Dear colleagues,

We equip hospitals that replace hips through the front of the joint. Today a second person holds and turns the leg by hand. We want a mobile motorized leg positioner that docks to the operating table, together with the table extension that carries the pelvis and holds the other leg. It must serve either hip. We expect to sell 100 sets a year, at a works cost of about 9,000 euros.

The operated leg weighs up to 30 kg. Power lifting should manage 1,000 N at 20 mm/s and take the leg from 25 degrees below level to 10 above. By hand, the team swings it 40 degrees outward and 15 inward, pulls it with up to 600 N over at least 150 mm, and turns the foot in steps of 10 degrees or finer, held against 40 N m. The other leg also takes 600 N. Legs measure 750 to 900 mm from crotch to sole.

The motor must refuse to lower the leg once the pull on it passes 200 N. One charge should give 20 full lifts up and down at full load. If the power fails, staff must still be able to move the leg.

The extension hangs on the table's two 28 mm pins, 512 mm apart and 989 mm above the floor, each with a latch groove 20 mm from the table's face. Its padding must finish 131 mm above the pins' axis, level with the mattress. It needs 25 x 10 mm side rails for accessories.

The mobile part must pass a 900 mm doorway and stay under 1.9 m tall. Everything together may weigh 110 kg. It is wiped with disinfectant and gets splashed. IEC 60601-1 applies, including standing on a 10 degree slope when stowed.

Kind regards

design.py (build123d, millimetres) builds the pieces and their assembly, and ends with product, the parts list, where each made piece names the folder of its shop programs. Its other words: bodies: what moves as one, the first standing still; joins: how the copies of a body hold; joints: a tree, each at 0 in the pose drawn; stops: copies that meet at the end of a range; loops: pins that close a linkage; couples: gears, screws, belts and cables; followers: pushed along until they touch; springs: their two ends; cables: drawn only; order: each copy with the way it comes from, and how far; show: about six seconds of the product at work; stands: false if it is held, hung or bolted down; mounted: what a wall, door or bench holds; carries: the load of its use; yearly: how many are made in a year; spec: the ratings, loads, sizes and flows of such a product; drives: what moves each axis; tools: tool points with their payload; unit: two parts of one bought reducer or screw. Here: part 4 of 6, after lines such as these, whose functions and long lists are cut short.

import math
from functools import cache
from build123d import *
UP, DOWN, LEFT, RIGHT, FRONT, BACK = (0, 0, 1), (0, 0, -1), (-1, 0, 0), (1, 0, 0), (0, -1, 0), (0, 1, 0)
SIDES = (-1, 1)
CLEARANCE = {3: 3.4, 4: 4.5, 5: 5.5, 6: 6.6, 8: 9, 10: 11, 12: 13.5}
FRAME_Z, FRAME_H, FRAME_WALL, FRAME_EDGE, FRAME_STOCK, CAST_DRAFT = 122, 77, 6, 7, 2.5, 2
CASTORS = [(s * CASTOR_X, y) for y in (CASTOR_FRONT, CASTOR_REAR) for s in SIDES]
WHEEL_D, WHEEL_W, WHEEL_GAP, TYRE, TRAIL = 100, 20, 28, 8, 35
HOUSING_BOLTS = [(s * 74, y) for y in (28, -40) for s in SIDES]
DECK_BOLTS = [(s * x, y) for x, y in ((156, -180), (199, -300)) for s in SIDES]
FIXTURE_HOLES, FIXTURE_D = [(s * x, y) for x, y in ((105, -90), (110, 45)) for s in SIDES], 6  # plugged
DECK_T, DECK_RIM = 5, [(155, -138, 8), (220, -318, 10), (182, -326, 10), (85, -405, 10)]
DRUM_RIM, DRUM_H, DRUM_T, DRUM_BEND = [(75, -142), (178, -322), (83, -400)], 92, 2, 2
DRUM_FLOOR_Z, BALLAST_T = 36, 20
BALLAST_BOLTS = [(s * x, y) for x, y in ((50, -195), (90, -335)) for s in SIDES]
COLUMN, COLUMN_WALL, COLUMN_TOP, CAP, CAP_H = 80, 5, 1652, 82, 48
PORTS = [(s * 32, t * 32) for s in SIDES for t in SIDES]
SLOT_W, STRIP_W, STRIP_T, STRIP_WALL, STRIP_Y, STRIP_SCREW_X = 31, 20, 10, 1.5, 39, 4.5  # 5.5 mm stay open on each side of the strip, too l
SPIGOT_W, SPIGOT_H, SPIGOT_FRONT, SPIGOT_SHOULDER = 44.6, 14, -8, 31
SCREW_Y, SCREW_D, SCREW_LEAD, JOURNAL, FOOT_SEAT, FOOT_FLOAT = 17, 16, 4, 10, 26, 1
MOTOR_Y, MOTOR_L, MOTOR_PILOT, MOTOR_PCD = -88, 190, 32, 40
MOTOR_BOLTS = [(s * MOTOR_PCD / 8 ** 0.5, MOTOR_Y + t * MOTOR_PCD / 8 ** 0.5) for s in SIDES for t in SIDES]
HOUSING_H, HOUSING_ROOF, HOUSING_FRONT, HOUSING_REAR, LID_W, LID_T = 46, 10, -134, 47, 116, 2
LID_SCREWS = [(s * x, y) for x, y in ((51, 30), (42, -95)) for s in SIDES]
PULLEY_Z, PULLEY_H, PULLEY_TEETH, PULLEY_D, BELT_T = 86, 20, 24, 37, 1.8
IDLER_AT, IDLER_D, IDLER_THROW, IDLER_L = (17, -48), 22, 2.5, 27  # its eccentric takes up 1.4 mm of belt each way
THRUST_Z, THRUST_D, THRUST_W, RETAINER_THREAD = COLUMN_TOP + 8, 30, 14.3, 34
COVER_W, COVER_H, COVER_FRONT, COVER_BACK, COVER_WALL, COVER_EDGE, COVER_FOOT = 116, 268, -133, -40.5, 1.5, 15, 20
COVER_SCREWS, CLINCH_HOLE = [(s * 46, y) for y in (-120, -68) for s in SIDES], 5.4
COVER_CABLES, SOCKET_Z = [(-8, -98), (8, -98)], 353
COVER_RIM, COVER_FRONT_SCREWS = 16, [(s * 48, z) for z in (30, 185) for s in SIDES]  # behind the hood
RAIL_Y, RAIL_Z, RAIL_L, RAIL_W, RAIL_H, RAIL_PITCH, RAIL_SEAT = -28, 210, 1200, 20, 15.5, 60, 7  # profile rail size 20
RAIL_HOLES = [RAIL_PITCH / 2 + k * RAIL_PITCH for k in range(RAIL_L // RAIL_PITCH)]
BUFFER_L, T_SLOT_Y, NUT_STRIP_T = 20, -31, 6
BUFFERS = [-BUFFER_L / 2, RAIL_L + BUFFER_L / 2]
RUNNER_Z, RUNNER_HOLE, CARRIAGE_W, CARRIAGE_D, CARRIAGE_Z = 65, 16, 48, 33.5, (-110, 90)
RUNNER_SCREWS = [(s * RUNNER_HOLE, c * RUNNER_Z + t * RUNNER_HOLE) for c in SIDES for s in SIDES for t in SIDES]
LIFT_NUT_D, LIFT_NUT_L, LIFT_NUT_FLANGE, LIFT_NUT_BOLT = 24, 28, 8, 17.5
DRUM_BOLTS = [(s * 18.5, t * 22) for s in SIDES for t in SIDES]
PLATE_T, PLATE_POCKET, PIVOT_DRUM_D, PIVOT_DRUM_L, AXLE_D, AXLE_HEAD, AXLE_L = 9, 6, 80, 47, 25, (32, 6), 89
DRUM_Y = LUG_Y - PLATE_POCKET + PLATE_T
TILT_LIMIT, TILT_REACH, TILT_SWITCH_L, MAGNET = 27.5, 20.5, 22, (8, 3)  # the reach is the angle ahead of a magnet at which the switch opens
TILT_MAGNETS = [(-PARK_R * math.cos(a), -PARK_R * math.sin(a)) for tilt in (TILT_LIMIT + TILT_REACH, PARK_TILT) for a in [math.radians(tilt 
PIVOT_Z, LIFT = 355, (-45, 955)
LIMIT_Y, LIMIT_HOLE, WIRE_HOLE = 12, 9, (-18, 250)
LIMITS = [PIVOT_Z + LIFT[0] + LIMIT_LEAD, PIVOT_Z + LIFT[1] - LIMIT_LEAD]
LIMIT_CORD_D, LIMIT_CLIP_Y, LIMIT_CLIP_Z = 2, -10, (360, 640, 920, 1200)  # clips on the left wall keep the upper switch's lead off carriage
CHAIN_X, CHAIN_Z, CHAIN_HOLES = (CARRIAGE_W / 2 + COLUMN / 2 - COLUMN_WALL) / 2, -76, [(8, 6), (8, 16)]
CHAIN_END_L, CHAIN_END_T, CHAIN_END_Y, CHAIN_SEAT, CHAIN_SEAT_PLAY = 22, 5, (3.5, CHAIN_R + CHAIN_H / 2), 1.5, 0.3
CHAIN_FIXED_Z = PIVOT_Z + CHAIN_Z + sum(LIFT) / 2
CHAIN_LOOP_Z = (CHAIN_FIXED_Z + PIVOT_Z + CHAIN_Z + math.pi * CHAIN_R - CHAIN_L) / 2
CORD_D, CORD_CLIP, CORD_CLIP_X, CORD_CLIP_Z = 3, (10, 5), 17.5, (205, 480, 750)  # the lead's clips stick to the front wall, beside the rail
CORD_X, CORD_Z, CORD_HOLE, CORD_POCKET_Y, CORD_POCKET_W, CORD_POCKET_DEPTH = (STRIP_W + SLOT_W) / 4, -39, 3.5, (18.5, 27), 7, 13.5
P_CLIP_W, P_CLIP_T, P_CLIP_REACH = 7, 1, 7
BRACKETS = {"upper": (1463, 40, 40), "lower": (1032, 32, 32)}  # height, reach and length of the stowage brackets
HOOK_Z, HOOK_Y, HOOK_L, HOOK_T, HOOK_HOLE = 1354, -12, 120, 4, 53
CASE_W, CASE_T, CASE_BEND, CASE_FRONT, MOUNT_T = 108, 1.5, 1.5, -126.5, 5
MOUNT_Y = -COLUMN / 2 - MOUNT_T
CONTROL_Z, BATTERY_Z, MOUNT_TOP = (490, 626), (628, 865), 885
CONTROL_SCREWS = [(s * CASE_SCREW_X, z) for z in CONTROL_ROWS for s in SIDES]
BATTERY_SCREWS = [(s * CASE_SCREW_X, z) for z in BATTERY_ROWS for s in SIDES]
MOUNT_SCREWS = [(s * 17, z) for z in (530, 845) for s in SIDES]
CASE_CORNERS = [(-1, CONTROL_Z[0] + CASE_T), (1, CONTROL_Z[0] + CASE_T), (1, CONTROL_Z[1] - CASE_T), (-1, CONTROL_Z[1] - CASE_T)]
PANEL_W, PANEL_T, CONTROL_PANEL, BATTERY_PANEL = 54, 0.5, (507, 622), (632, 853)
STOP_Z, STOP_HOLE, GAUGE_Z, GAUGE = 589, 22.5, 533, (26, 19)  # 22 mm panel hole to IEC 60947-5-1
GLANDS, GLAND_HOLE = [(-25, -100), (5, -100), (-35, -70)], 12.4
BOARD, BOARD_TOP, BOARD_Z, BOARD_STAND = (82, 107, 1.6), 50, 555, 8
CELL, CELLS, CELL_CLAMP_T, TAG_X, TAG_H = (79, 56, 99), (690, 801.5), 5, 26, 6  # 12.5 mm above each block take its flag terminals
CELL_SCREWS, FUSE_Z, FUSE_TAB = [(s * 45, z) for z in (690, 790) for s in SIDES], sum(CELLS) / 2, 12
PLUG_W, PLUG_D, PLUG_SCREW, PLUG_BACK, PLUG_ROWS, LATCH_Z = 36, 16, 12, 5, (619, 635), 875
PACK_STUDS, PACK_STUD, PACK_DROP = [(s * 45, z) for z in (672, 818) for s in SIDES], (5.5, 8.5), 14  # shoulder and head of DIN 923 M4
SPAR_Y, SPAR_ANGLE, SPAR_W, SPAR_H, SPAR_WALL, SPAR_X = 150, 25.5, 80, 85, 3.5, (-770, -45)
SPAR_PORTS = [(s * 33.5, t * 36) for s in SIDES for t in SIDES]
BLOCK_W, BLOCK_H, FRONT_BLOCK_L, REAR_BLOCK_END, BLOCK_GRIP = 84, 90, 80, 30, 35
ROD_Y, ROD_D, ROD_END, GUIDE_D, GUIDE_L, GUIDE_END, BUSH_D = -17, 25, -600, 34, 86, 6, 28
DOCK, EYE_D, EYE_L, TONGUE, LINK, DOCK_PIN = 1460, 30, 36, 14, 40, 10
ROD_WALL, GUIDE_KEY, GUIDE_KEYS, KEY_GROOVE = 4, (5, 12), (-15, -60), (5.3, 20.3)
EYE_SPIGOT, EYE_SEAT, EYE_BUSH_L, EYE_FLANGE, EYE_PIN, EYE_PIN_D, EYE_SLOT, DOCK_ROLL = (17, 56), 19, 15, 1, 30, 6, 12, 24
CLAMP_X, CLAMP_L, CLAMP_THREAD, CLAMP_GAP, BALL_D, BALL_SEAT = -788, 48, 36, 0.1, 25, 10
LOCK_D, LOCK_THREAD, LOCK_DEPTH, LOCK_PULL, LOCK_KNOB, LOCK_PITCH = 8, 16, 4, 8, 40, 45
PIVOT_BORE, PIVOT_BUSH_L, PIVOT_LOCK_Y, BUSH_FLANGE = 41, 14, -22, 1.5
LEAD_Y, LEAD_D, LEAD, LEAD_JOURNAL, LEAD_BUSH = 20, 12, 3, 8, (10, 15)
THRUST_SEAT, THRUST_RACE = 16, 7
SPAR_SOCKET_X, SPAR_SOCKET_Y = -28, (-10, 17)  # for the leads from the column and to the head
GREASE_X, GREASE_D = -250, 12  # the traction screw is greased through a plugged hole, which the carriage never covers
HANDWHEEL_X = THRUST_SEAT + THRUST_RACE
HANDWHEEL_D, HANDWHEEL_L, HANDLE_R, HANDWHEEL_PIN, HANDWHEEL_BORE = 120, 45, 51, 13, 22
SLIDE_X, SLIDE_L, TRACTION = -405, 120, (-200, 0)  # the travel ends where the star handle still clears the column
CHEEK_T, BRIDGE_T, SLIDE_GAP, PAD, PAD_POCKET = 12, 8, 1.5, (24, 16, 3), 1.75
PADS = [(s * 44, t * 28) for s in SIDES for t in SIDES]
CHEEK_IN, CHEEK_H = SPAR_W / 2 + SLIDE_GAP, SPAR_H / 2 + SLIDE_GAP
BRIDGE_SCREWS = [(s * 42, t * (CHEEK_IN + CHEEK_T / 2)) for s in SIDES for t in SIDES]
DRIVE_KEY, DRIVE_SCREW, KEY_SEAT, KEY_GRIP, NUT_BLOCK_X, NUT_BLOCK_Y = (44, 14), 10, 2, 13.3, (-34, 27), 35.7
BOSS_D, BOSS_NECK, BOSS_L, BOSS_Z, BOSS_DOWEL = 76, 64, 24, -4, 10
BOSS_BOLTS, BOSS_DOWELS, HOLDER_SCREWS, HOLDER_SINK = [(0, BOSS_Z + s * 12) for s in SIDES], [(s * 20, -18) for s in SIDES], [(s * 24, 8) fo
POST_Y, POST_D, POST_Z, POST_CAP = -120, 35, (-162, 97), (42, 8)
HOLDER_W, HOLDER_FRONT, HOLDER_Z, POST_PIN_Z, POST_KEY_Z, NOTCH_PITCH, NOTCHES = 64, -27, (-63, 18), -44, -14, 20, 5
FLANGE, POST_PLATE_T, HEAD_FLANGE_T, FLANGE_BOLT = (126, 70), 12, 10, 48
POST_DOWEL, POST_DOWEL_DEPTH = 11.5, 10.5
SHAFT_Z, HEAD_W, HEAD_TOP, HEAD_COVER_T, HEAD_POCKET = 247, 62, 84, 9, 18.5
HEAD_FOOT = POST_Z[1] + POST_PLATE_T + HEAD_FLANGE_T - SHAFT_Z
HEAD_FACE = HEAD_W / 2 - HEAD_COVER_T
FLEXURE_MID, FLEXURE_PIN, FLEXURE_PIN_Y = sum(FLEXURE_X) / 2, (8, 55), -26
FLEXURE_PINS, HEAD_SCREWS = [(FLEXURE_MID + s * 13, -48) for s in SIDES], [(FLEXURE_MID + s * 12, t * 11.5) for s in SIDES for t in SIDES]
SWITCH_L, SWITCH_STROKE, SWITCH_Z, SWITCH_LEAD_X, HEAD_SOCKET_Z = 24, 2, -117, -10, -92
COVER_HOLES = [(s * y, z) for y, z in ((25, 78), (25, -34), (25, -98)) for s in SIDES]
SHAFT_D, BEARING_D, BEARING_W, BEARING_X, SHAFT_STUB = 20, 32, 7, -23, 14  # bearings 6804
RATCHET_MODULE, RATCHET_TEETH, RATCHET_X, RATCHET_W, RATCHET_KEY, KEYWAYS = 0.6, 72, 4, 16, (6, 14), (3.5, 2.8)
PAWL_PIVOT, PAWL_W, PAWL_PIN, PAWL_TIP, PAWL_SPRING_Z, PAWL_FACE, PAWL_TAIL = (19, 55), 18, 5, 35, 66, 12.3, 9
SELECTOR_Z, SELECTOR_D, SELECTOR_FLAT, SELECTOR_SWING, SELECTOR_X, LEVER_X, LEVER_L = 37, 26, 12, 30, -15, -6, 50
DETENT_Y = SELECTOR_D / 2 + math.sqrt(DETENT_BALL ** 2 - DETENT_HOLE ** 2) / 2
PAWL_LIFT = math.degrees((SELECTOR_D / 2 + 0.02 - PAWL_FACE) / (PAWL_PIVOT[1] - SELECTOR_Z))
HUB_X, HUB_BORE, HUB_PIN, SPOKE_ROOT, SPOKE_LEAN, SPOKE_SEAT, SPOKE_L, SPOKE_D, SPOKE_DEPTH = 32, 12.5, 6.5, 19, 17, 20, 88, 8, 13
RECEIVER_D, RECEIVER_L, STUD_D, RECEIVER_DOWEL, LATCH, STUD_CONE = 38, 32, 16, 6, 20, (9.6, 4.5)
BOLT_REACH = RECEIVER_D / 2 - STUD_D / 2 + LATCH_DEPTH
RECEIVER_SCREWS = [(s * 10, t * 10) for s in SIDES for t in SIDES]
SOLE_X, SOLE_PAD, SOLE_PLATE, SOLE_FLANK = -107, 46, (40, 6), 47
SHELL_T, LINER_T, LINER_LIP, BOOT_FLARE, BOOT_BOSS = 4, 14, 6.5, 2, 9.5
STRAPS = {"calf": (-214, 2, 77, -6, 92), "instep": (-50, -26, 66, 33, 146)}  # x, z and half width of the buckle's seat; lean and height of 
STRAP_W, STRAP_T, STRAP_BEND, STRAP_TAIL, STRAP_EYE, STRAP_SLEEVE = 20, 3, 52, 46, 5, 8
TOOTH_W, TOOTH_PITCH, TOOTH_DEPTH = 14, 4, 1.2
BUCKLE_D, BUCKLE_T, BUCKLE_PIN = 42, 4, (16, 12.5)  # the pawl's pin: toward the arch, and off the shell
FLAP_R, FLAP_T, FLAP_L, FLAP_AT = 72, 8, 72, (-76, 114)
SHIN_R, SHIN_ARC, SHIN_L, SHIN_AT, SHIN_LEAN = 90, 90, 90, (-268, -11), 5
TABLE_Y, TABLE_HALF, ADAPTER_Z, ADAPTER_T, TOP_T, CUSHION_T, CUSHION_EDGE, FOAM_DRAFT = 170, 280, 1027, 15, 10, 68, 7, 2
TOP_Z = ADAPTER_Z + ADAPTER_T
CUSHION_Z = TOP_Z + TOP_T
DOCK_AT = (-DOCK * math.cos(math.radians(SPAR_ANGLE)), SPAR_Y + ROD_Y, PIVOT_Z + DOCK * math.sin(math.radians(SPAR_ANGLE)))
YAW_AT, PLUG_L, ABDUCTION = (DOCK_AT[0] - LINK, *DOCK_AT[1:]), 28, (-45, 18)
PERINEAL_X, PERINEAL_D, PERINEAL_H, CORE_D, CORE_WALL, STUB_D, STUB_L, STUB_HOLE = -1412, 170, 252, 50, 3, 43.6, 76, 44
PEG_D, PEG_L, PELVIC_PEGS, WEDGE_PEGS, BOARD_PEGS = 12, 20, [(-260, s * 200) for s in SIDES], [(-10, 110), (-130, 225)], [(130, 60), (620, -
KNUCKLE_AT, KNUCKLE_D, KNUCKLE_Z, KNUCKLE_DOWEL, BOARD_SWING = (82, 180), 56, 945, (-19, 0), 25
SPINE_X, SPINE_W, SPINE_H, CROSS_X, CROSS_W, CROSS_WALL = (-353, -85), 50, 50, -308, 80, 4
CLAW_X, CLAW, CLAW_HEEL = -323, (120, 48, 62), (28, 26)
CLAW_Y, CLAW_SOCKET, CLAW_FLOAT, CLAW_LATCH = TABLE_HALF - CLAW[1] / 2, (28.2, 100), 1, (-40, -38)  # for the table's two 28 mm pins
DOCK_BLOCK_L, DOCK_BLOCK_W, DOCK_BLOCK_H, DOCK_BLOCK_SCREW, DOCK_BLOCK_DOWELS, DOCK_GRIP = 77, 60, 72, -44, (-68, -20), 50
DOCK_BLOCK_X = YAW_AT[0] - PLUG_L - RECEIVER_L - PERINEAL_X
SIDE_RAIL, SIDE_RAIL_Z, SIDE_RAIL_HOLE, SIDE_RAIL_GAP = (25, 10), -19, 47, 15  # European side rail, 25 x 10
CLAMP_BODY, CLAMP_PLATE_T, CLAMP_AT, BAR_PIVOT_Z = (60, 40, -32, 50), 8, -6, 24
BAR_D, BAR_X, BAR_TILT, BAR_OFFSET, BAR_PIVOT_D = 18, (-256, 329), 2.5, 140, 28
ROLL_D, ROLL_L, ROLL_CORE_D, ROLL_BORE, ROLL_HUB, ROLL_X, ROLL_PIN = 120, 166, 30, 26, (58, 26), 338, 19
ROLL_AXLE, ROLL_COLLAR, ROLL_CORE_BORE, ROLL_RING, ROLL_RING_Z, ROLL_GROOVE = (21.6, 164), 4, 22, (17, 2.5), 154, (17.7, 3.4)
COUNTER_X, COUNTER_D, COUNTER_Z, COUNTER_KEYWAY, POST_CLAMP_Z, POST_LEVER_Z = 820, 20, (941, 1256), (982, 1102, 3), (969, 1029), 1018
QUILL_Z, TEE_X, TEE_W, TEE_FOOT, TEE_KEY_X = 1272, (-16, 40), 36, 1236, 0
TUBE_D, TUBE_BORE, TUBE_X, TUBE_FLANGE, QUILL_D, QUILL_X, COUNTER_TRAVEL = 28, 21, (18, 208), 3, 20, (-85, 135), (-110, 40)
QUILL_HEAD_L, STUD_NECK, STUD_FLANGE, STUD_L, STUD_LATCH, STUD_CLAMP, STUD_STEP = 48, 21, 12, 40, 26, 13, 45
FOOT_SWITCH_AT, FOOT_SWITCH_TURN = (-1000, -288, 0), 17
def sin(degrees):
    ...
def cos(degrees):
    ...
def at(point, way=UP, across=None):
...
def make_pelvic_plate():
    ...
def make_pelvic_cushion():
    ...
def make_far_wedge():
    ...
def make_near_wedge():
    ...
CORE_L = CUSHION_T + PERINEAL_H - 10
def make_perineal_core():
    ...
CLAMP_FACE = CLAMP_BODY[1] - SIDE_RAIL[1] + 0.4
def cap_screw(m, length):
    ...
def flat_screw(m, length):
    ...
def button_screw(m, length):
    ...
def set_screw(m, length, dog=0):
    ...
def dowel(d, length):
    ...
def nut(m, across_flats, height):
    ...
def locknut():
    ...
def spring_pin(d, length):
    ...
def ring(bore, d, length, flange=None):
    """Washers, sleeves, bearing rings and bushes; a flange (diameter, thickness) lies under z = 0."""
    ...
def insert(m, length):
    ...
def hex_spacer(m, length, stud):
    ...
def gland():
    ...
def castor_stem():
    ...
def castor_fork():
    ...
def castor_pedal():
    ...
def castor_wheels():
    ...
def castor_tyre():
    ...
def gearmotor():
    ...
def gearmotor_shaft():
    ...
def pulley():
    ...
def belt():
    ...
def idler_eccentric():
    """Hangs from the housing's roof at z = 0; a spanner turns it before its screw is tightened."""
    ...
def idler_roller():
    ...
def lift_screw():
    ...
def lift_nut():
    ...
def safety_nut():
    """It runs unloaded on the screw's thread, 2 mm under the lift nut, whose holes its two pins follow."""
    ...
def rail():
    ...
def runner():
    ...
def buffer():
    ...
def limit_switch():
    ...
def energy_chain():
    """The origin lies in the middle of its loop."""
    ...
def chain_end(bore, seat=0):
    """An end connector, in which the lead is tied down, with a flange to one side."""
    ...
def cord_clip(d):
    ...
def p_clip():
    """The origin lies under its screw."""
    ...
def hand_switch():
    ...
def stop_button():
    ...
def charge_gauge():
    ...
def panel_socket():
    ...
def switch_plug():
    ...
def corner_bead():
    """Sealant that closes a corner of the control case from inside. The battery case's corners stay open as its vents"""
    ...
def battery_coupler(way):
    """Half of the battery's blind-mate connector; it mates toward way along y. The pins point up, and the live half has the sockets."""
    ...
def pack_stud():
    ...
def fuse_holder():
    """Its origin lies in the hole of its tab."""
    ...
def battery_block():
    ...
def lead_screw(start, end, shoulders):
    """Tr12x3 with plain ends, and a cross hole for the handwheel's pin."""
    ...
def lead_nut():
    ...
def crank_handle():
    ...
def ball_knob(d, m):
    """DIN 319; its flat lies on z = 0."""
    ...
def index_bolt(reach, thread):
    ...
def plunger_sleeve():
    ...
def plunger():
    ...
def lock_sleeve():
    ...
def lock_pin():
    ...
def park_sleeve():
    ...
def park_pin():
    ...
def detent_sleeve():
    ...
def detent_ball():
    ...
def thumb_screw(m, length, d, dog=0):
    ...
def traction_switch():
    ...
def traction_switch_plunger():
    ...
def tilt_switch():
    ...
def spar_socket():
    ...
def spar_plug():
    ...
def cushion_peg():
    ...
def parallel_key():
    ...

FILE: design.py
def strap_notch(place):
    """A gap of the ladder, in the strap's outer face at place, whose y points to the strap's tail and z out of it. The steep flank lies toward the tail."""
    extrude(outline(Plane(place * side(-TOOTH_W / 2).location), [(0, 0.5), (0, -TOOTH_DEPTH), (-0.8, -TOOTH_DEPTH), (0.6 - TOOTH_PITCH, 0.1), (0.6 - TOOTH_PITCH, 0.5)]), TOOTH_W, mode=Mode.SUBTRACT)


def ladder_strap(name):
    """Only its eye, on the far side, is screwed to the shell. The toothed end is free: it runs through the buckle, is pulled tight by its tail, and comes right out to let the foot in."""
    _, _, half, _, height = STRAPS[name]
    near, straight, r = -half - BUCKLE_T - 0.1, height - STRAP_BEND, STRAP_BEND + STRAP_T
    arch = lambda grow: [(half + grow, -10), (half + grow, height + grow, STRAP_BEND + grow), (near - grow, height + grow, STRAP_BEND + grow), (near - grow, -STRAP_TAIL)]
    with BuildPart() as part:
        extrude(outline(side(-STRAP_W / 2), arch(STRAP_T) + arch(0)[::-1]), STRAP_W)
        extrude(panel(front(half + STRAP_EYE), both(STRAP_W), (-12, 12)), STRAP_EYE)
        hole([(0, half + STRAP_EYE, 0)], BACK, STRAP_SLEEVE + 0.1, STRAP_EYE)
        for run in range(2 * TOOTH_PITCH - STRAP_TAIL + 2, round(straight + math.pi * r / 2), TOOTH_PITCH):
            bend = math.degrees(max(run - straight, 0) / r)
            strap_notch(at((0, near + STRAP_BEND - r * cos(bend), min(run, straight) + r * sin(bend)), (0, -cos(bend), sin(bend)), LEFT))
    return part.part


def buckle():
    """Screwed straight to the shell, by a head that lies under the strap's channel; y points to the arch."""
    gap, (pin_y, pin_z) = STRAP_W + 1, BUCKLE_PIN
    with BuildPart() as part:
        extrude(panel(plan(), both(gap + 9), both(BUCKLE_D), 9), BUCKLE_T)
        for x in (-gap / 2 - 3, gap / 2):
            extrude(outline(side(x), [(-14, BUCKLE_T), (pin_y, BUCKLE_T), (pin_y + 5, pin_z - 4, 3), (pin_y + 5, pin_z + 4, 4), (-14, pin_z + 1, 4)]), 3)
        peg([(-gap / 2, pin_y, pin_z), (-gap / 2, -10, pin_z - 3)], RIGHT, 3, gap)
        countersunk([(0, 0, BUCKLE_T)], UP, 4, BUCKLE_T)
    return part.part


def buckle_pawl():
    """Sprung into the ladder with two teeth; a push on its thumb tab lifts it out."""
    (pin_y, pin_z), face = BUCKLE_PIN, BUCKLE_T + 0.1 + STRAP_T
    tooth = lambda y: [(y + 2, face + 0.2), (y + 0.7, face - TOOTH_DEPTH + 0.1), (y, face - TOOTH_DEPTH + 0.1), (y, face + 0.2)]
    with BuildPart() as part:
        extrude(outline(side(0.5 - TOOTH_W / 2), [(pin_y + 4, pin_z - 2), *tooth(3 * TOOTH_PITCH), *tooth(2 * TOOTH_PITCH), (6.5, pin_z - 2, 2), (pin_y - 3, pin_z + 3.5, 3), (pin_y + 12, pin_z + 7, 1), (pin_y + 13, pin_z + 4, 1)]), TOOTH_W - 1)
        peg([(-STRAP_W / 2 - 0.4, pin_y, pin_z)], RIGHT, 6, STRAP_W + 0.8)
        hole([(STRAP_W, pin_y, pin_z)], RIGHT, 3.06, 2 * STRAP_W)
    return part.part


def foot_switch():
    with BuildPart() as part:
        extrude(panel(plan(), both(204), both(130), 8), 12)
        extrude(outline(side(-24), [(-62, 12), (65, 12), (65, 40, 6), (-20, 36, 30), (-62, 26, 6)]), 48)
    return part.part


def foot_pedal():
    with BuildPart() as part:
        extrude(outline(side(-38), [(-58, 12), (62, 12), (62, 32, 5), (-58, 22, 4)]), 76)
    return part.part


# ---------------------------------------------------------------- places
BASE = Pos(0, 0, FRAME_Z)
DECK = Pos(0, 0, FRAME_Z - DECK_T)
SPAR = Pos(0, SPAR_Y, PIVOT_Z) * Rot(0, SPAR_ANGLE, 0)
SLIDE = SPAR * Pos(SLIDE_X, 0, 0)
POST = SLIDE * Pos(0, POST_Y, 0)
ROTATION = POST * Pos(0, 0, SHAFT_Z)
ALONG = at((0, 0, 0), RIGHT, DOWN)  # lays a turned piece along x
FOOT_SHAFT = ROTATION * ALONG
STAR = FOOT_SHAFT * Pos(0, 0, HUB_X)
SELECTOR = ROTATION * at((0, 0, SELECTOR_Z), RIGHT, (0, -cos(SELECTOR_SWING), sin(SELECTOR_SWING)))
SELECTOR_LEVER = SELECTOR * at((SELECTOR_D / 2, 0, LEVER_X), RIGHT)
DETENT = ROTATION * at((LEVER_X, DETENT_Y, SELECTOR_Z), BACK)
PAWL_X = HEAD_FACE - HEAD_POCKET / 2
PAWLS = [ROTATION * at((PAWL_X, *PAWL_PINS[0]), LEFT, FRONT) * Rot(0, 0, PAWL_LIFT), ROTATION * at((PAWL_X, *PAWL_PINS[1]), RIGHT, BACK)]
PAWL_SPRING = ROTATION * at((PAWL_X, -PAWL_TAIL - 1.5, PAWL_SPRING_Z), BACK)
ROD = SPAR * Pos(0, ROD_Y, 0) * ALONG
LEAD_SCREW = SPAR * Pos(0, LEAD_Y, 0) * ALONG
ROD_CLAMP, ROD_LOCK = SPAR * Pos(CLAMP_X, ROD_Y, ROD_D / 2 + CLAMP_GAP), SPAR * at((CLAMP_X, ROD_Y, -BLOCK_H / 2), DOWN)
PARK, TILT_SWITCH, PIVOT_DRUM = SPAR * at(PARK_AT, BACK), SPAR * at(TILT_AT, FRONT), at((0, DRUM_Y, PIVOT_Z), BACK, RIGHT)
SPAR_SOCKETS = [*[SPAR * at((SPAR_SOCKET_X, y, -BLOCK_H / 2), DOWN, RIGHT) for y in SPAR_SOCKET_Y], ROTATION * at((FLEXURE_MID, HEAD_W / 2, HEAD_SOCKET_Z), BACK, RIGHT)]
CORD_CLIPS = [Pos(x, COLUMN_WALL - COLUMN / 2, z) for x, z in [(-CORD_CLIP_X, CORD_CLIP_Z[0]), *[(CORD_CLIP_X, z) for z in CORD_CLIP_Z]]]
LIMIT_CLIPS = [Pos(COLUMN_WALL - COLUMN / 2, LIMIT_CLIP_Y, z) * Rot(0, 0, -90) for z in LIMIT_CLIP_Z]
P_CLIP = at((CORD_X + P_CLIP_REACH, DRUM_Y - PLATE_T + P_CLIP_W / 2, PIVOT_Z - COLUMN / 2), DOWN, RIGHT)
ROD_MOUTH = ROD * Pos(0, 0, EYE_L - DOCK)
TRACTION_SWITCH = ROTATION * at((HEAD_FACE - SWITCH_STROKE, 0, SWITCH_Z), LEFT)
CHEEKS = [SLIDE * at((0, s * CHEEK_IN, 0), (0, s, 0), RIGHT) for s in SIDES]
BRIDGES = [SLIDE * at((0, 0, s * CHEEK_H), (0, 0, s), RIGHT) for s in (1, -1)]
PELVIS = Pos(PERINEAL_X, TABLE_Y, 0)
ADAPTER = PELVIS * Pos(0, 0, ADAPTER_Z)
LEG_BOARD = PELVIS * Pos(*KNUCKLE_AT, 0)
COUNTER = LEG_BOARD * Pos(COUNTER_X, 0, QUILL_Z)
SPINDLE = COUNTER * ALONG
QUILL_HEAD = SPINDLE * Pos(0, 0, QUILL_X[0] - QUILL_HEAD_L)
COUNTER_WHEEL_X = TUBE_X[1] + TUBE_FLANGE + 0.2
HANDWHEELS = [LEAD_SCREW * Pos(0, 0, HANDWHEEL_X), SPINDLE * Pos(0, 0, COUNTER_WHEEL_X)]
BOOTS = [ROTATION * Pos(SOLE_X, 0, 0), COUNTER * Pos(QUILL_X[0] - QUILL_HEAD_L - STUD_NECK, 0, 0)]
RECEIVERS = [BOOTS[0] * ALONG, ADAPTER * Pos(DOCK_SEAT) * ALONG]
BUCKLE_SEATS = {name: [boot * Pos(x, 0, z) * Rot(0, -lean, 0) for boot in BOOTS] for name, (x, z, _, lean, _) in STRAPS.items()}
STRAP_ENDS = {s: [seat * at((0, s * STRAPS[name][2], 0), (0, s, 0), RIGHT) for name in STRAPS for seat in BUCKLE_SEATS[name]] for s in SIDES}
SIDE_RAILS = [ADAPTER * at((CLAW_X, s * (TABLE_HALF + SIDE_RAIL_GAP), SIDE_RAIL_Z), (0, s, 0), RIGHT) for s in SIDES]
RAIL_CLAMP = SIDE_RAILS[0] * Pos(CLAMP_AT, 0, SIDE_RAIL[1])
BAR_PIVOT = RAIL_CLAMP * Pos(0, BAR_PIVOT_Z, CLAMP_FACE) * Rot(0, 0, BAR_TILT)
BAR = BAR_PIVOT * Pos(0, 0, BAR_OFFSET)
ROLL_ROOT = BAR * at((ROLL_X, 0, -ROLL_HUB[1] / 2), DOWN)
ROLL = ROLL_ROOT * Pos(0, 0, ROLL_COLLAR)
FOOT_SWITCH = Pos(FOOT_SWITCH_AT) * Rot(0, 0, FOOT_SWITCH_TURN)
AXLES = [at((x - TRAIL, y, WHEEL_D / 2), BACK) for x, y in CASTORS]
PULLEYS, IDLER = [Pos(0, y, PULLEY_Z) for y in (SCREW_Y, MOTOR_Y)], Pos(*IDLER_AT, FRAME_Z - HOUSING_ROOF)
BATTERY_Y, PANEL_Y = MOUNT_Y - MOUNT_T, CASE_FRONT - PANEL_T


def facing(y, z, x=0):
    """Stands a flat piece upright, looking toward the viewer."""
    return at((x, y, z), FRONT, RIGHT)


def pattern(shape, points, way, frame=Location()):
    return [frame * at(p, way) * shape for p in points]


def each(shape, places, shift=Location()):
    return [place * shift * shape for place in places]


if __name__ == "__main__":
    assembly = Compound(children=[
        BASE * make_base_frame(),  # Base frame-1
        *pattern(ring(0, FIXTURE_D + 0.2, 5, (8, 0.6)), [(x, y, crown(x, y) + 0.1) for x, y in FIXTURE_HOLES], DOWN, BASE),  # Frame plug
        *pattern(castor_stem(), on_z(CASTORS, 0), UP),  # Castor stem
        *each(castor_fork(), [Pos(*c) for c in CASTORS]),  # Castor fork
        *each(castor_pedal(), [Pos(*c) for c in CASTORS[2:]]),  # Castor pedal
        *each(castor_wheels(), AXLES),  # Castor wheel
        *each(castor_tyre(), [axle * Pos(0, 0, s * (WHEEL_GAP + WHEEL_W) / 2) for axle in AXLES for s in SIDES]),  # Castor tyre
        DECK * make_deck_plate(),  # Deck plate-1
        *pattern(button_screw(8, 20), on_z(DECK_BOLTS, 0), DOWN, DECK),  # Deck screw with thread lock
        DECK * Pos(0, 0, -DRUM_H) * make_drum(),  # Drum-1
        Pos(0, 0, DRUM_FLOOR_Z) * make_drum_floor(),  # Drum floor-1
        Pos(0, 0, DRUM_FLOOR_Z + DECK_T) * make_ballast_plate(),  # Ballast plate-1
        *pattern(cap_screw(10, 40), on_z(BALLAST_BOLTS, DRUM_FLOOR_Z), DOWN),  # Ballast screw
        *pattern(ring(10.5, 20, 2), on_z(BALLAST_BOLTS, DRUM_FLOOR_Z + DECK_T + BALLAST_T), UP),  # Ballast washer
        *pattern(locknut(), on_z(BALLAST_BOLTS, DRUM_FLOOR_Z + DECK_T + BALLAST_T + 2), UP),  # Ballast nut
        BASE * make_hood(),  # Hood-1
        *each(make_hood_block(), [BASE * block for block in HOOD_BLOCKS]),  # Hood block
        *pattern(insert(5, 8), [block.position for block in HOOD_BLOCKS], DOWN, BASE),  # Hood insert
        *pattern(button_screw(5, 12), [block.position for block in HOOD_BLOCKS], DOWN, DECK),  # Hood screw

        BASE * make_drive_housing(),  # Drive housing-1
        *pattern(cap_screw(8, 30), on_z(HOUSING_BOLTS, -16), DOWN, BASE),  # Housing screw
        BASE * Pos(0, 0, -HOUSING_H - LID_T) * make_drive_lid(),  # Drive lid-1
        *pattern(button_screw(4, 10), on_z(LID_SCREWS, -HOUSING_H - LID_T), DOWN, BASE),  # Lid screw
        BASE * Pos(0, MOTOR_Y, 0) * gearmotor(),  # Lift motor-1
        BASE * Pos(0, MOTOR_Y, 0) * gearmotor_shaft(),  # Lift motor shaft-1
        *pattern(cap_screw(5, 20), on_z(MOTOR_BOLTS, -HOUSING_ROOF), DOWN, BASE),  # Motor screw
        *each(pulley(), PULLEYS),  # Pulley
        *each(ring(5.3, 15, 1.2), PULLEYS, Pos(0, 0, -1.2)),  # Pulley washer
        *each(cap_screw(5, 12), PULLEYS, at((0, 0, -1.2), DOWN)),  # Pulley screw with thread lock
        Pos(0, 0, PULLEY_Z + 2.5) * belt(),  # Belt-1
        IDLER * idler_eccentric(),  # Idler eccentric-1
        IDLER * idler_roller(),  # Idler roller-1
        IDLER * at((0, -IDLER_THROW, -IDLER_L), DOWN) * cap_screw(6, 35),  # Idler screw with thread lock-1
        BASE * make_motor_cover(),  # Motor cover-1

        facing(COVER_FRONT + COVER_WALL, FRAME_Z) * make_cover_front(),  # Cover front-1
        facing(COVER_FRONT + 2 * COVER_WALL, FRAME_Z) * make_cover_frame(),  # Cover frame-1
        *pattern(ring(4, CLINCH_HOLE, 1.4, (7.9, 2)), on_y(COVER_FRONT_SCREWS, COVER_FRONT + 2 * COVER_WALL), FRONT, BASE),  # Cover frame nut
        *pattern(button_screw(4, 8), on_y(COVER_FRONT_SCREWS, COVER_FRONT), FRONT, BASE),  # Cover front screw
        facing(COVER_BACK, FRAME_Z) * make_cover_back(),  # Cover back-1
        *pattern(ring(4, CLINCH_HOLE, 1.4, (7.9, 2)), on_z(COVER_SCREWS, COVER_WALL), DOWN, BASE),  # Cover nut
        *pattern(cap_screw(4, 16), on_z(COVER_SCREWS, -10), DOWN, BASE),  # Cover screw
        *pattern(ring(7, 11.2, 4, (15, 2)), on_z(COVER_CABLES, COVER_H), DOWN, BASE),  # Grommet
        facing(COVER_FRONT, SOCKET_Z) * panel_socket(),  # Foot switch socket-1
        at((0, COVER_FRONT + COVER_WALL, SOCKET_Z), BACK) * nut(20, 24, 4),  # Socket nut-1
        facing(COVER_FRONT - 6, SOCKET_Z) * switch_plug(),  # Foot switch plug-1
        BASE * make_column(),  # Column-1
        *pattern(cap_screw(8, 30), on_z(PORTS, -HOUSING_ROOF), DOWN, BASE),  # Column screw
        Pos(0, 0, COLUMN_TOP) * make_top_cap(),  # Top cap-1
        *pattern(cap_screw(8, 60), on_z(PORTS, COLUMN_TOP + CAP_H - 8), UP),  # Cap screw
        Pos(0, SCREW_Y, 0) * lift_screw(),  # Lift screw-1
        BASE * Pos(0, SCREW_Y, SPIGOT_H - 8) * ring(15.7, 26, 8),  # Foot bearing outer ring-1
        BASE * Pos(0, SCREW_Y, SPIGOT_H - 8) * ring(JOURNAL, 15.1, 8),  # Foot bearing inner ring-1
        Pos(0, SCREW_Y, THRUST_Z) * ring(19.6, THRUST_D, THRUST_W),  # Top bearing outer ring-1
        Pos(0, SCREW_Y, THRUST_Z) * ring(JOURNAL, 19.4, THRUST_W),  # Top bearing inner ring-1
        Pos(0, SCREW_Y, THRUST_Z + THRUST_W) * locknut(),  # Lift screw locknut-1
        Pos(0, SCREW_Y, THRUST_Z + THRUST_W) * make_bearing_retainer(),  # Bearing retainer-1
        at((0, SCREW_Y, COLUMN_TOP + CAP_H), DOWN) * ring(0, 22.2, 5, (24.5, 2)),  # Key plug-1
        Pos(0, T_SLOT_Y, RAIL_Z) * make_nut_strip(),  # Nut strip-1
        Pos(0, RAIL_Y, RAIL_Z) * rail(),  # Rail-1
        *pattern(cap_screw(5, 16), [(0, RAIL_Y + RAIL_SEAT, RAIL_Z + z) for z in RAIL_HOLES], BACK),  # Rail screw
        *each(buffer(), [Pos(0, RAIL_Y, RAIL_Z + z) for z in BUFFERS]),  # Buffer
        *pattern(cap_screw(5, 16), [(0, RAIL_Y + RAIL_SEAT, RAIL_Z + z) for z in BUFFERS], BACK),  # Buffer screw
        *each(limit_switch(), [Pos(COLUMN_WALL - COLUMN / 2, LIMIT_Y, z) for z in LIMITS]),  # Limit switch
        *pattern(flat_screw(3, 10), on_x(LIMIT_SCREWS, -COLUMN / 2), LEFT),  # Limit switch screw
        *pattern(ring(7, 10.2, COLUMN_WALL, (13, 1.5)), on_y([WIRE_HOLE], COLUMN_WALL - COLUMN / 2), FRONT),  # Column grommet
        *each(cord_clip(CORD_D), CORD_CLIPS),  # Lead clip
        *each(cord_clip(LIMIT_CORD_D), LIMIT_CLIPS),  # Limit lead clip
        Pos(CHAIN_X, 0, CHAIN_FIXED_Z) * Rot(0, 0, 180) * chain_end(3),  # Chain fixed end-1
        *pattern(flat_screw(3, 10), on_x(CHAIN_WALL_SCREWS, COLUMN / 2), RIGHT),  # Chain wall screw with thread lock
        Pos(CHAIN_X, 0, CHAIN_LOOP_Z) * energy_chain(),  # Energy chain-1
        BASE * Pos(0, STRIP_Y, 0) * make_slot_strip(),  # Slot strip-1
        *pattern(cap_screw(3, 6), on_y(STRIP_SCREWS, STRIP_Y + STRIP_WALL), BACK, BASE),  # Strip screw
        at((COLUMN / 2, 0, BRACKETS["upper"][0]), RIGHT, DOWN) * make_upper_bracket(),  # Upper bracket-1
        at((COLUMN / 2, 0, BRACKETS["lower"][0]), RIGHT, DOWN) * make_lower_bracket(),  # Lower bracket-1
        *pattern(cap_screw(4, 16), on_x(BRACKET_SCREWS, COLUMN / 2 + 11), RIGHT),  # Bracket screw with thread lock
        at((-COLUMN / 2, HOOK_Y, HOOK_Z), LEFT, UP) * make_hook_plate(),  # Hook plate-1
        *pattern(flat_screw(4, 10), on_x(HOOK_SCREWS, -COLUMN / 2 - HOOK_T), LEFT),  # Hook plate screw
        at((-COLUMN / 2 - HOOK_T, HOOK_Y, HOOK_Z), LEFT, UP) * hand_switch(),  # Hand switch-1

        facing(-COLUMN / 2, CONTROL_Z[0]) * make_mount_plate(),  # Mount plate-1
        *pattern(flat_screw(4, 10), on_y(MOUNT_SCREWS, MOUNT_Y), FRONT),  # Mount screw
        *pattern(hex_spacer(3, BOARD_STAND, 4.5), on_y(BOARD_POSTS, MOUNT_Y), FRONT),  # Board spacer
        facing(MOUNT_Y - BOARD_STAND, BOARD_Z) * make_control_board(),  # Control board-1
        *pattern(cap_screw(3, 6), on_y(BOARD_POSTS, MOUNT_Y - BOARD_STAND - BOARD[2]), FRONT),  # Board screw
        *pattern(hex_spacer(4, CASE_DEPTH - CASE_T, 4.5), on_y(CONTROL_SCREWS, MOUNT_Y), FRONT),  # Control spacer
        facing(MOUNT_Y, PLUG_ROWS[0]) * battery_coupler(1),  # Battery plug-1
        facing(BATTERY_Y, PLUG_ROWS[1]) * battery_coupler(-1),  # Battery socket-1
        *pattern(cap_screw(4, 25), on_y(PLUG_SCREWS[0], BATTERY_Y - PLUG_D), FRONT),  # Battery plug screw
        *pattern(cap_screw(4, 20), on_y(PLUG_SCREWS[1], BATTERY_Y - PLUG_D), FRONT),  # Battery socket screw
        facing(MOUNT_Y, CONTROL_Z[0]) * make_case_gasket(),  # Case gasket-1
        facing(CASE_FRONT, CONTROL_Z[0]) * make_control_case(),  # Control case-1
        *each(corner_bead(), [facing(CASE_FRONT + CASE_T, z, s * (CASE_W / 2 - CASE_T)) * Rot(0, 0, 90 * k) for k, (s, z) in enumerate(CASE_CORNERS)]),  # Corner bead
        Pos(0, MOUNT_Y, CONTROL_Z[1]) * make_plug_seal(),  # Plug seal-1
        facing(CASE_FRONT, CONTROL_PANEL[0]) * make_control_panel(),  # Control panel-1
        *pattern(button_screw(4, 10), on_y(CONTROL_SCREWS, CASE_FRONT), FRONT),  # Control case screw
        facing(PANEL_Y, STOP_Z) * stop_button(),  # Stop button-1
        at((0, CASE_FRONT + CASE_T, STOP_Z), BACK) * nut(22, 27, 5),  # Stop button nut-1
        facing(PANEL_Y, GAUGE_Z) * charge_gauge(),  # Charge gauge-1
        *pattern(gland(), on_z(GLANDS[:1], CONTROL_Z[0]), DOWN),  # Motor gland
        *pattern(gland(), on_z(GLANDS[1:2], CONTROL_Z[0]), DOWN),  # Harness gland
        *pattern(gland(), on_z(GLANDS[2:], CONTROL_Z[0]), DOWN),  # Signal gland
        *pattern(nut(12, 18, 6), on_z(GLANDS, CONTROL_Z[0] + CASE_T), UP),  # Gland nut
        *pattern(pack_stud(), on_y(PACK_STUDS, MOUNT_Y), FRONT),  # Pack stud
        facing(MOUNT_Y, BATTERY_Z[0]) * make_battery_plate(),  # Battery plate-1
        *each(battery_block(), [facing(BATTERY_Y, z) for z in CELLS]),  # Battery
        facing(BATTERY_Y - CELL[1], BATTERY_Z[0]) * make_cell_clamp(),  # Cell clamp-1
        *pattern(cap_screw(4, 65), on_y(CELL_SCREWS, BATTERY_Y - CELL[1] - CELL_CLAMP_T), FRONT),  # Cell clamp screw
        facing(BATTERY_Y - CELL[1] - CELL_CLAMP_T, FUSE_Z) * fuse_holder(),  # Battery fuse-1
        facing(BATTERY_Y - CELL[1] - CELL_CLAMP_T - 3, FUSE_Z) * button_screw(4, 8),  # Battery fuse screw-1
        *pattern(hex_spacer(4, CASE_DEPTH - CASE_T - MOUNT_T, 4.5), on_y(BATTERY_SCREWS, BATTERY_Y), FRONT),  # Battery spacer
        facing(CASE_FRONT, BATTERY_Z[0]) * make_battery_case(),  # Battery case-1
        facing(CASE_FRONT, BATTERY_PANEL[0]) * make_battery_panel(),  # Battery panel-1
        *pattern(button_screw(4, 10), on_y(BATTERY_SCREWS, CASE_FRONT), FRONT),  # Battery case screw
        facing(BATTERY_Y, LATCH_Z) * ring(4.3, 9, 0.8),  # Battery washer-1
        facing(BATTERY_Y - 0.8, LATCH_Z) * thumb_screw(4, 10, 16),  # Battery thumb screw-1

        Pos(0, 0, PIVOT_Z) * make_lift_carriage(),  # Lift carriage-1
        *each(runner(), [Pos(0, RAIL_Y, PIVOT_Z + s * RUNNER_Z) for s in SIDES]),  # Runner block
        *pattern(cap_screw(5, 20), on_y(RUNNER_SCREWS, 14), BACK, Pos(0, 0, PIVOT_Z)),  # Runner screw
        Pos(0, SCREW_Y, PIVOT_Z + CARRIAGE_Z[0]) * lift_nut(),  # Lift nut-1
        Pos(0, SCREW_Y, PIVOT_Z + CARRIAGE_Z[0] - LIFT_NUT_FLANGE) * safety_nut(),  # Safety nut-1
        *pattern(cap_screw(5, 20), [(s * LIFT_NUT_BOLT, SCREW_Y, PIVOT_Z + CARRIAGE_Z[0] - LIFT_NUT_FLANGE) for s in SIDES], DOWN),  # Lift nut screw
        at((-CARRIAGE_W / 2, LIMIT_Y, PIVOT_Z), RIGHT) * ring(0, *MAGNET),  # Limit magnet-1
        Pos(CHAIN_X, 0, PIVOT_Z + CHAIN_Z) * chain_end(CLEARANCE[3], CHAIN_SEAT),  # Chain moving end-1
        *pattern(cap_screw(3, 12), on_x(CHAIN_CARRIAGE_SCREWS, CARRIAGE_W / 2 + CHAIN_END_T), RIGHT, Pos(0, 0, PIVOT_Z)),  # Chain carriage screw with thread lock
        at((0, DRUM_Y - PLATE_T, PIVOT_Z), BACK, RIGHT) * make_carriage_plate(),  # Carriage plate-1
        P_CLIP * p_clip(),  # Lead P-clip-1
        P_CLIP * Pos(0, 0, 2 * P_CLIP_T) * cap_screw(3, 8),  # P-clip screw with thread lock-1
        PIVOT_DRUM * make_pivot_drum(),  # Pivot drum-1
        *pattern(ring(0, *MAGNET), on_z(TILT_MAGNETS, PIVOT_DRUM_L - MAGNET[1]), UP, PIVOT_DRUM),  # Tilt magnet
        PIVOT_DRUM * make_pivot_axle(),  # Pivot axle-1
        *pattern(cap_screw(6, 55), on_y(DRUM_BOLTS, DRUM_Y + PIVOT_DRUM_L - 7), BACK, Pos(0, 0, PIVOT_Z)),  # Pivot drum screw

        SPAR * make_spar(),  # Spar-1
        SPAR * make_rear_block(),  # Rear block-1
        SPAR * Pos(SPAR_X[0], 0, 0) * make_front_block(),  # Front block-1
        *pattern(cap_screw(6, 50), on_x(SPAR_PORTS, SPAR_X[1] + BLOCK_GRIP), RIGHT, SPAR),  # Rear block screw
        *pattern(cap_screw(6, 50), on_x(SPAR_PORTS, SPAR_X[0] - BLOCK_GRIP), LEFT, SPAR),  # Front block screw
        SPAR * at((0, -BLOCK_W / 2, 0), BACK) * ring(AXLE_D, BUSH_D, PIVOT_BUSH_L, (35, BUSH_FLANGE)),  # Pivot flange bush-1
        SPAR * at((0, PIVOT_BORE - BLOCK_W / 2, 0), FRONT) * ring(AXLE_D, BUSH_D, PIVOT_BUSH_L),  # Pivot bush-1
        SPAR * at((0, PIVOT_LOCK_Y, -BLOCK_H / 2), DOWN) * index_bolt(BLOCK_H / 2 - AXLE_D / 2 + 2.8, 26),  # Pivot index bolt-1
        PARK * park_sleeve(),  # Park plunger sleeve-1
        PARK * park_pin(),  # Park plunger-1
        TILT_SWITCH * tilt_switch(),  # Tilt switch-1
        *each(spar_socket(), SPAR_SOCKETS),  # Spar socket
        *each(spar_plug(), SPAR_SOCKETS, Pos(0, 0, 8)),  # Spar plug
        SPAR * at((GREASE_X, LEAD_Y, SPAR_H / 2), DOWN) * ring(0, GREASE_D + 0.2, 5, (24, 1.5)),  # Grease plug-1
        ROD * Pos(0, 0, SPAR_X[0] - FRONT_BLOCK_L) * ring(ROD_D + 0.08, BUSH_D, 30, (34, BUSH_FLANGE)),  # Rod bush-1
        ROD_CLAMP * make_clamp_screw(),  # Clamp screw-1
        ROD_LOCK * lock_sleeve(),  # Rod lock sleeve-1
        ROD_LOCK * lock_pin(),  # Rod lock pin-1
        *each(ball_knob(BALL_D, 8), [ROD_CLAMP * Pos(0, 0, CLAMP_L), ROD_LOCK * Pos(0, 0, LOCK_KNOB)]),  # Red knob
        ROD_MOUTH * make_rod(),  # Rod-1
        ROD * Pos(0, 0, ROD_END) * make_rod_guide(),  # Rod guide-1
        *pattern(dowel(*GUIDE_KEY), [(0, -8, ROD_END + z) for z in GUIDE_KEYS], FRONT, ROD),  # Rod key
        ROD_MOUTH * ring(EYE_SPIGOT[0], EYE_SEAT, EYE_BUSH_L, (ROD_D, EYE_FLANGE)),  # Eye flange bush-1
        ROD_MOUTH * Pos(0, 0, EYE_BORE - EYE_BUSH_L) * ring(EYE_SPIGOT[0], EYE_SEAT, EYE_BUSH_L),  # Eye bush-1
        ROD * Pos(0, 0, -DOCK) * make_rod_eye(),  # Rod eye-1
        ROD_MOUTH * at((0, -12, EYE_PIN), BACK) * spring_pin(EYE_PIN_D, 24),  # Rod eye pin-1
        Pos(YAW_AT) * make_dock_link(),  # Dock link-1
        Pos(DOCK_AT) * at((0, -LINK / 2, 0), BACK) * dowel(DOCK_PIN, LINK),  # Pitch pin-1
        Pos(YAW_AT) * Pos(0, 0, -LINK / 2) * dowel(DOCK_PIN, LINK),  # Yaw pin-1
        at(YAW_AT, LEFT, FRONT) * make_dock_plug(),  # Dock plug-1
        LEAD_SCREW * lead_screw(SPAR_X[0] - 14, HANDWHEEL_X, (SPAR_X[0] + 2, SPAR_X[1] - 1.4)),  # Traction screw-1
        *each(ring(LEAD_JOURNAL, *LEAD_BUSH, (14, 1)), [LEAD_SCREW * Pos(0, 0, SPAR_X[1]), LEAD_SCREW * at((0, 0, SPAR_X[0]), DOWN)]),  # Traction bush
        LEAD_SCREW * Pos(0, 0, THRUST_SEAT) * ring(8.2, 19, THRUST_RACE / 2),  # Thrust bearing fixed race-1
        LEAD_SCREW * Pos(0, 0, HANDWHEEL_X - THRUST_RACE / 2) * ring(LEAD_JOURNAL, 19, THRUST_RACE / 2),  # Thrust bearing turning race-1
        *each(make_handwheel(), HANDWHEELS),  # Handwheel
        *each(spring_pin(3, 18), HANDWHEELS, at((0, -9, HANDWHEEL_PIN), BACK)),  # Handwheel pin
        *each(crank_handle(), HANDWHEELS, Pos(HANDLE_R, 0, HANDWHEEL_L)),  # Crank handle

        SLIDE * Pos(0, LEAD_Y, 0) * make_nut_block(),  # Nut block-1
        LEAD_SCREW * Pos(0, 0, SLIDE_X + NUT_BLOCK_X[0]) * lead_nut(),  # Traction nut-1
        CHEEKS[0] * make_near_cheek(),  # Near cheek-1
        CHEEKS[1] * make_far_cheek(),  # Far cheek-1
        *pattern(cap_screw(5, 20), [(s * DRIVE_SCREW, NUT_BLOCK_Y - KEY_SEAT + KEY_GRIP, 0) for s in SIDES], BACK, SLIDE),  # Nut block screw
        *each(make_bridge(), BRIDGES),  # Bridge
        *each(flat_screw(5, 16), [bridge * Pos(x, y, BRIDGE_T) for bridge in BRIDGES for x, y in BRIDGE_SCREWS]),  # Bridge screw
        *each(make_slide_pad(), [face * Pos(x, y, PAD_POCKET - PAD[2]) for face in CHEEKS + BRIDGES for x, y in PADS]),  # Slide pad
        CHEEKS[0] * Pos(0, BOSS_Z, CHEEK_T) * make_carriage_boss(),  # Carriage boss-1
        *pattern(flat_screw(8, 35), on_z(BOSS_BOLTS, CHEEK_T), DOWN, CHEEKS[0]),  # Boss screw
        *pattern(dowel(BOSS_DOWEL, 50), on_z(BOSS_DOWELS, 0.5), UP, CHEEKS[0]),  # Boss dowel
        POST * make_post_holder(),  # Post holder-1
        *pattern(cap_screw(6, 90), on_y(HOLDER_SCREWS, HOLDER_FRONT + HOLDER_SINK), FRONT, POST),  # Holder screw
        POST * at((POST_D / 2 + 14.2, 0, POST_KEY_Z), RIGHT) * set_screw(12, 20, 6),  # Post key screw-1
        POST * at((-HOLDER_W / 2, 0, POST_PIN_Z), LEFT) * plunger_sleeve(),  # Height plunger sleeve-1
        POST * at((-HOLDER_W / 2, 0, POST_PIN_Z), LEFT) * plunger(),  # Height plunger-1
        POST * make_height_post(),  # Height post-1
        POST * Pos(0, 0, POST_Z[0]) * make_post_cap(),  # Post cap-1
        POST * at((0, 0, POST_Z[0] - POST_CAP[1]), DOWN) * flat_screw(8, 20),  # Post cap screw-1
        POST * Pos(0, 0, POST_Z[1]) * make_post_plate(),  # Post plate-1
        POST * Pos(-POST_DOWEL, 0, POST_Z[1] - POST_DOWEL_DEPTH) * dowel(6, 16),  # Post dowel-1
        POST * Pos(0, 0, POST_Z[1] + POST_PLATE_T) * flat_screw(10, 30),  # Post plate screw-1
        POST * Pos(0, 0, POST_Z[1] + POST_PLATE_T) * make_head_flange(),  # Head flange-1
        *pattern(cap_screw(10, 20), [(s * FLANGE_BOLT, 0, HEAD_FOOT) for s in SIDES], UP, ROTATION),  # Flange screw
        *pattern(flat_screw(6, 25), on_z(HEAD_SCREWS, HEAD_FOOT - HEAD_FLANGE_T), DOWN, ROTATION),  # Head screw

        ROTATION * make_head_flexure(),  # Head flexure-1
        *pattern(dowel(*FLEXURE_PIN), on_y(FLEXURE_PINS, FLEXURE_PIN_Y), BACK, ROTATION),  # Flexure dowel
        TRACTION_SWITCH * traction_switch(),  # Traction sensor-1
        TRACTION_SWITCH * traction_switch_plunger(),  # Traction sensor plunger-1
        ROTATION * at((HEAD_FACE + 8, 0, SWITCH_Z), RIGHT) * set_screw(5, 8),  # Trip screw with thread lock-1
        ROTATION * make_head_housing(),  # Head housing-1
        ROTATION * Pos(HEAD_FACE, 0, 0) * make_head_cover(),  # Head cover-1
        *pattern(flat_screw(4, 16), on_x(COVER_HOLES, HEAD_W / 2), RIGHT, ROTATION),  # Head cover screw
        *each(ring(24.3, BEARING_D, BEARING_W), [FOOT_SHAFT * Pos(0, 0, x) for x in (BEARING_X, HEAD_FACE)]),  # Head bearing outer ring
        *each(ring(SHAFT_D, 23.8, BEARING_W), [FOOT_SHAFT * Pos(0, 0, x) for x in (BEARING_X, HEAD_FACE)]),  # Head bearing inner ring
        FOOT_SHAFT * make_foot_shaft(),  # Foot shaft-1

        FOOT_SHAFT * Pos(SHAFT_D / 2 - KEYWAYS[0], 0, RATCHET_X + RATCHET_W / 2 + 1) * parallel_key(),  # Ratchet key-1
        FOOT_SHAFT * Pos(0, 0, RATCHET_X) * make_ratchet_wheel(),  # Ratchet wheel-1
        *pattern(dowel(PAWL_PIN, 36), on_x(PAWL_PINS, HEAD_FACE - HEAD_POCKET - 12), RIGHT, ROTATION),  # Pawl pin
        *each(make_pawl(), PAWLS),  # Pawl
        PAWL_SPRING * make_pawl_spring(),  # Pawl spring-1
        SELECTOR * make_selector(),  # Selector-1
        ROTATION * at((LEVER_X, SELECTOR_D / 2 + 0.5, SELECTOR_Z), BACK) * detent_sleeve(),  # Detent sleeve-1
        DETENT * detent_ball(),  # Detent ball-1
        SELECTOR_LEVER * make_selector_lever(),  # Selector lever-1
        SELECTOR_LEVER * Pos(0, 0, LEVER_L) * ball_knob(20, 6),  # Selector knob-1
        STAR * make_star_hub(),  # Star hub-1
        STAR * at((0, -12, HUB_PIN), BACK) * spring_pin(5, 24),  # Star hub pin-1
        *each(make_spoke(), [STAR * spoke for spoke in SPOKES]),  # Spoke
        *each(ball_knob(BALL_D, SPOKE_D), [STAR * spoke for spoke in SPOKES], Pos(0, 0, SPOKE_L)),  # Spoke knob
        *each(make_receiver(), RECEIVERS),  # Receiver
        *each(dowel(RECEIVER_DOWEL, 36), RECEIVERS, at((0, -18, RECEIVER_DOWEL), BACK)),  # Receiver dowel
        *each(index_bolt(BOLT_REACH, 10), [*[r * Pos(0, 0, LATCH) for r in RECEIVERS], QUILL_HEAD * Pos(0, 0, STUD_LATCH)], at((RECEIVER_D / 2, 0, 0), RIGHT)),  # Index bolt

        *each(make_boot_shell(), BOOTS),  # Boot shell
        *each(make_sole_plate(), BOOTS, at((-SHELL_T, 0, 0), LEFT, UP)),  # Sole plate
        *each(flat_screw(5, 20), [boot * at(p, LEFT) for boot in BOOTS for p in on_x(RECEIVER_SCREWS, -SHELL_T - SOLE_PLATE[1])]),  # Sole screw
        *each(make_boot_liner(), BOOTS),  # Boot liner
        *each(make_instep_flap(), BOOTS, Pos(FLAP_AT[0], 0, FLAP_AT[1])),  # Instep flap
        *each(make_shin_flap(), BOOTS, Pos(SHIN_AT[0], 0, SHIN_AT[1]) * Rot(0, -SHIN_LEAN, 0)),  # Shin flap
        *each(ladder_strap("calf"), BUCKLE_SEATS["calf"]),  # Calf strap
        *each(ladder_strap("instep"), BUCKLE_SEATS["instep"]),  # Instep strap
        *each(make_instep_shield(), BUCKLE_SEATS["instep"]),  # Instep shield
        *each(make_instep_pad(), BUCKLE_SEATS["instep"]),  # Instep pad
        *each(buckle(), STRAP_ENDS[-1]),  # Buckle
        *each(buckle_pawl(), STRAP_ENDS[-1]),  # Buckle pawl
        *each(flat_screw(4, 10), STRAP_ENDS[-1], Pos(0, 0, BUCKLE_T)),  # Buckle screw
        *each(ring(4.2, STRAP_SLEEVE, STRAP_EYE + 0.2, (15, 1)), STRAP_ENDS[1], at((0, 0, STRAP_EYE + 0.2), DOWN)),  # Strap sleeve
        *each(button_screw(4, 12), STRAP_ENDS[1], Pos(0, 0, STRAP_EYE + 1.2)),  # Strap screw

        ADAPTER * make_spine(),  # Spine-1
        *each(make_cross_tube(), [ADAPTER * Pos(CROSS_X, s * (TABLE_HALF - CLAW[1] + SPINE_W / 2) / 2, ADAPTER_T - SPINE_H / 2) for s in SIDES]),  # Cross tube
        ADAPTER * Pos(CLAW_X, -CLAW_Y, 0) * make_table_claw(),  # Table claw-1
        ADAPTER * Pos(CLAW_X, CLAW_Y, 0) * make_slotted_claw(),  # Slotted claw-1
        *each(index_bolt(BOLT_REACH, 10), [ADAPTER * at((CLAW_X + CLAW_LATCH[0], s * (CLAW_Y - CLAW[1] / 2), CLAW_LATCH[1]), (0, -s, 0)) for s in SIDES]),  # Claw index bolt
        ADAPTER * make_dock_block(),  # Dock block-1
        *pattern(dowel(5, 20), [(x, DOCK_SEAT[1], -10) for x in DOCK_BLOCK_DOWELS], UP, ADAPTER),  # Dock block dowel
        ADAPTER * at((DOCK_BLOCK_SCREW, DOCK_SEAT[1], -DOCK_BLOCK_H), DOWN) * thumb_screw(8, 85, 26),  # Dock block thumb screw-1
        *pattern(cap_screw(5, 60), on_x(DOCK_SCREWS, DOCK_BLOCK_X - DOCK_GRIP), LEFT, ADAPTER),  # Dock screw
        PELVIS * Pos(0, 0, TOP_Z) * make_pelvic_plate(),  # Pelvic plate-1
        *pattern(flat_screw(6, 20), on_z(TOP_SCREWS, CUSHION_Z), UP, PELVIS),  # Pelvic plate screw
        *pattern(cushion_peg(), on_z(TOP_PEGS + [(KNUCKLE_AT[0] + x, KNUCKLE_AT[1] + y) for x, y in BOARD_PEGS], CUSHION_Z), UP, PELVIS),  # Cushion peg
        PELVIS * Pos(0, 0, CUSHION_Z) * make_pelvic_cushion(),  # Pelvic cushion-1
        PELVIS * Pos(0, 0, CUSHION_Z) * make_near_wedge(),  # Near wedge-1
        PELVIS * Pos(0, 0, CUSHION_Z) * make_far_wedge(),  # Far wedge-1
        PELVIS * Pos(0, 0, CUSHION_Z) * make_perineal_core(),  # Perineal core-1
        PELVIS * at((0, 0, CUSHION_Z + CORE_L), DOWN) * ring(0, CORE_D - 2 * CORE_WALL + 0.2, 8, (CORE_D, 3)),  # Core plug-1
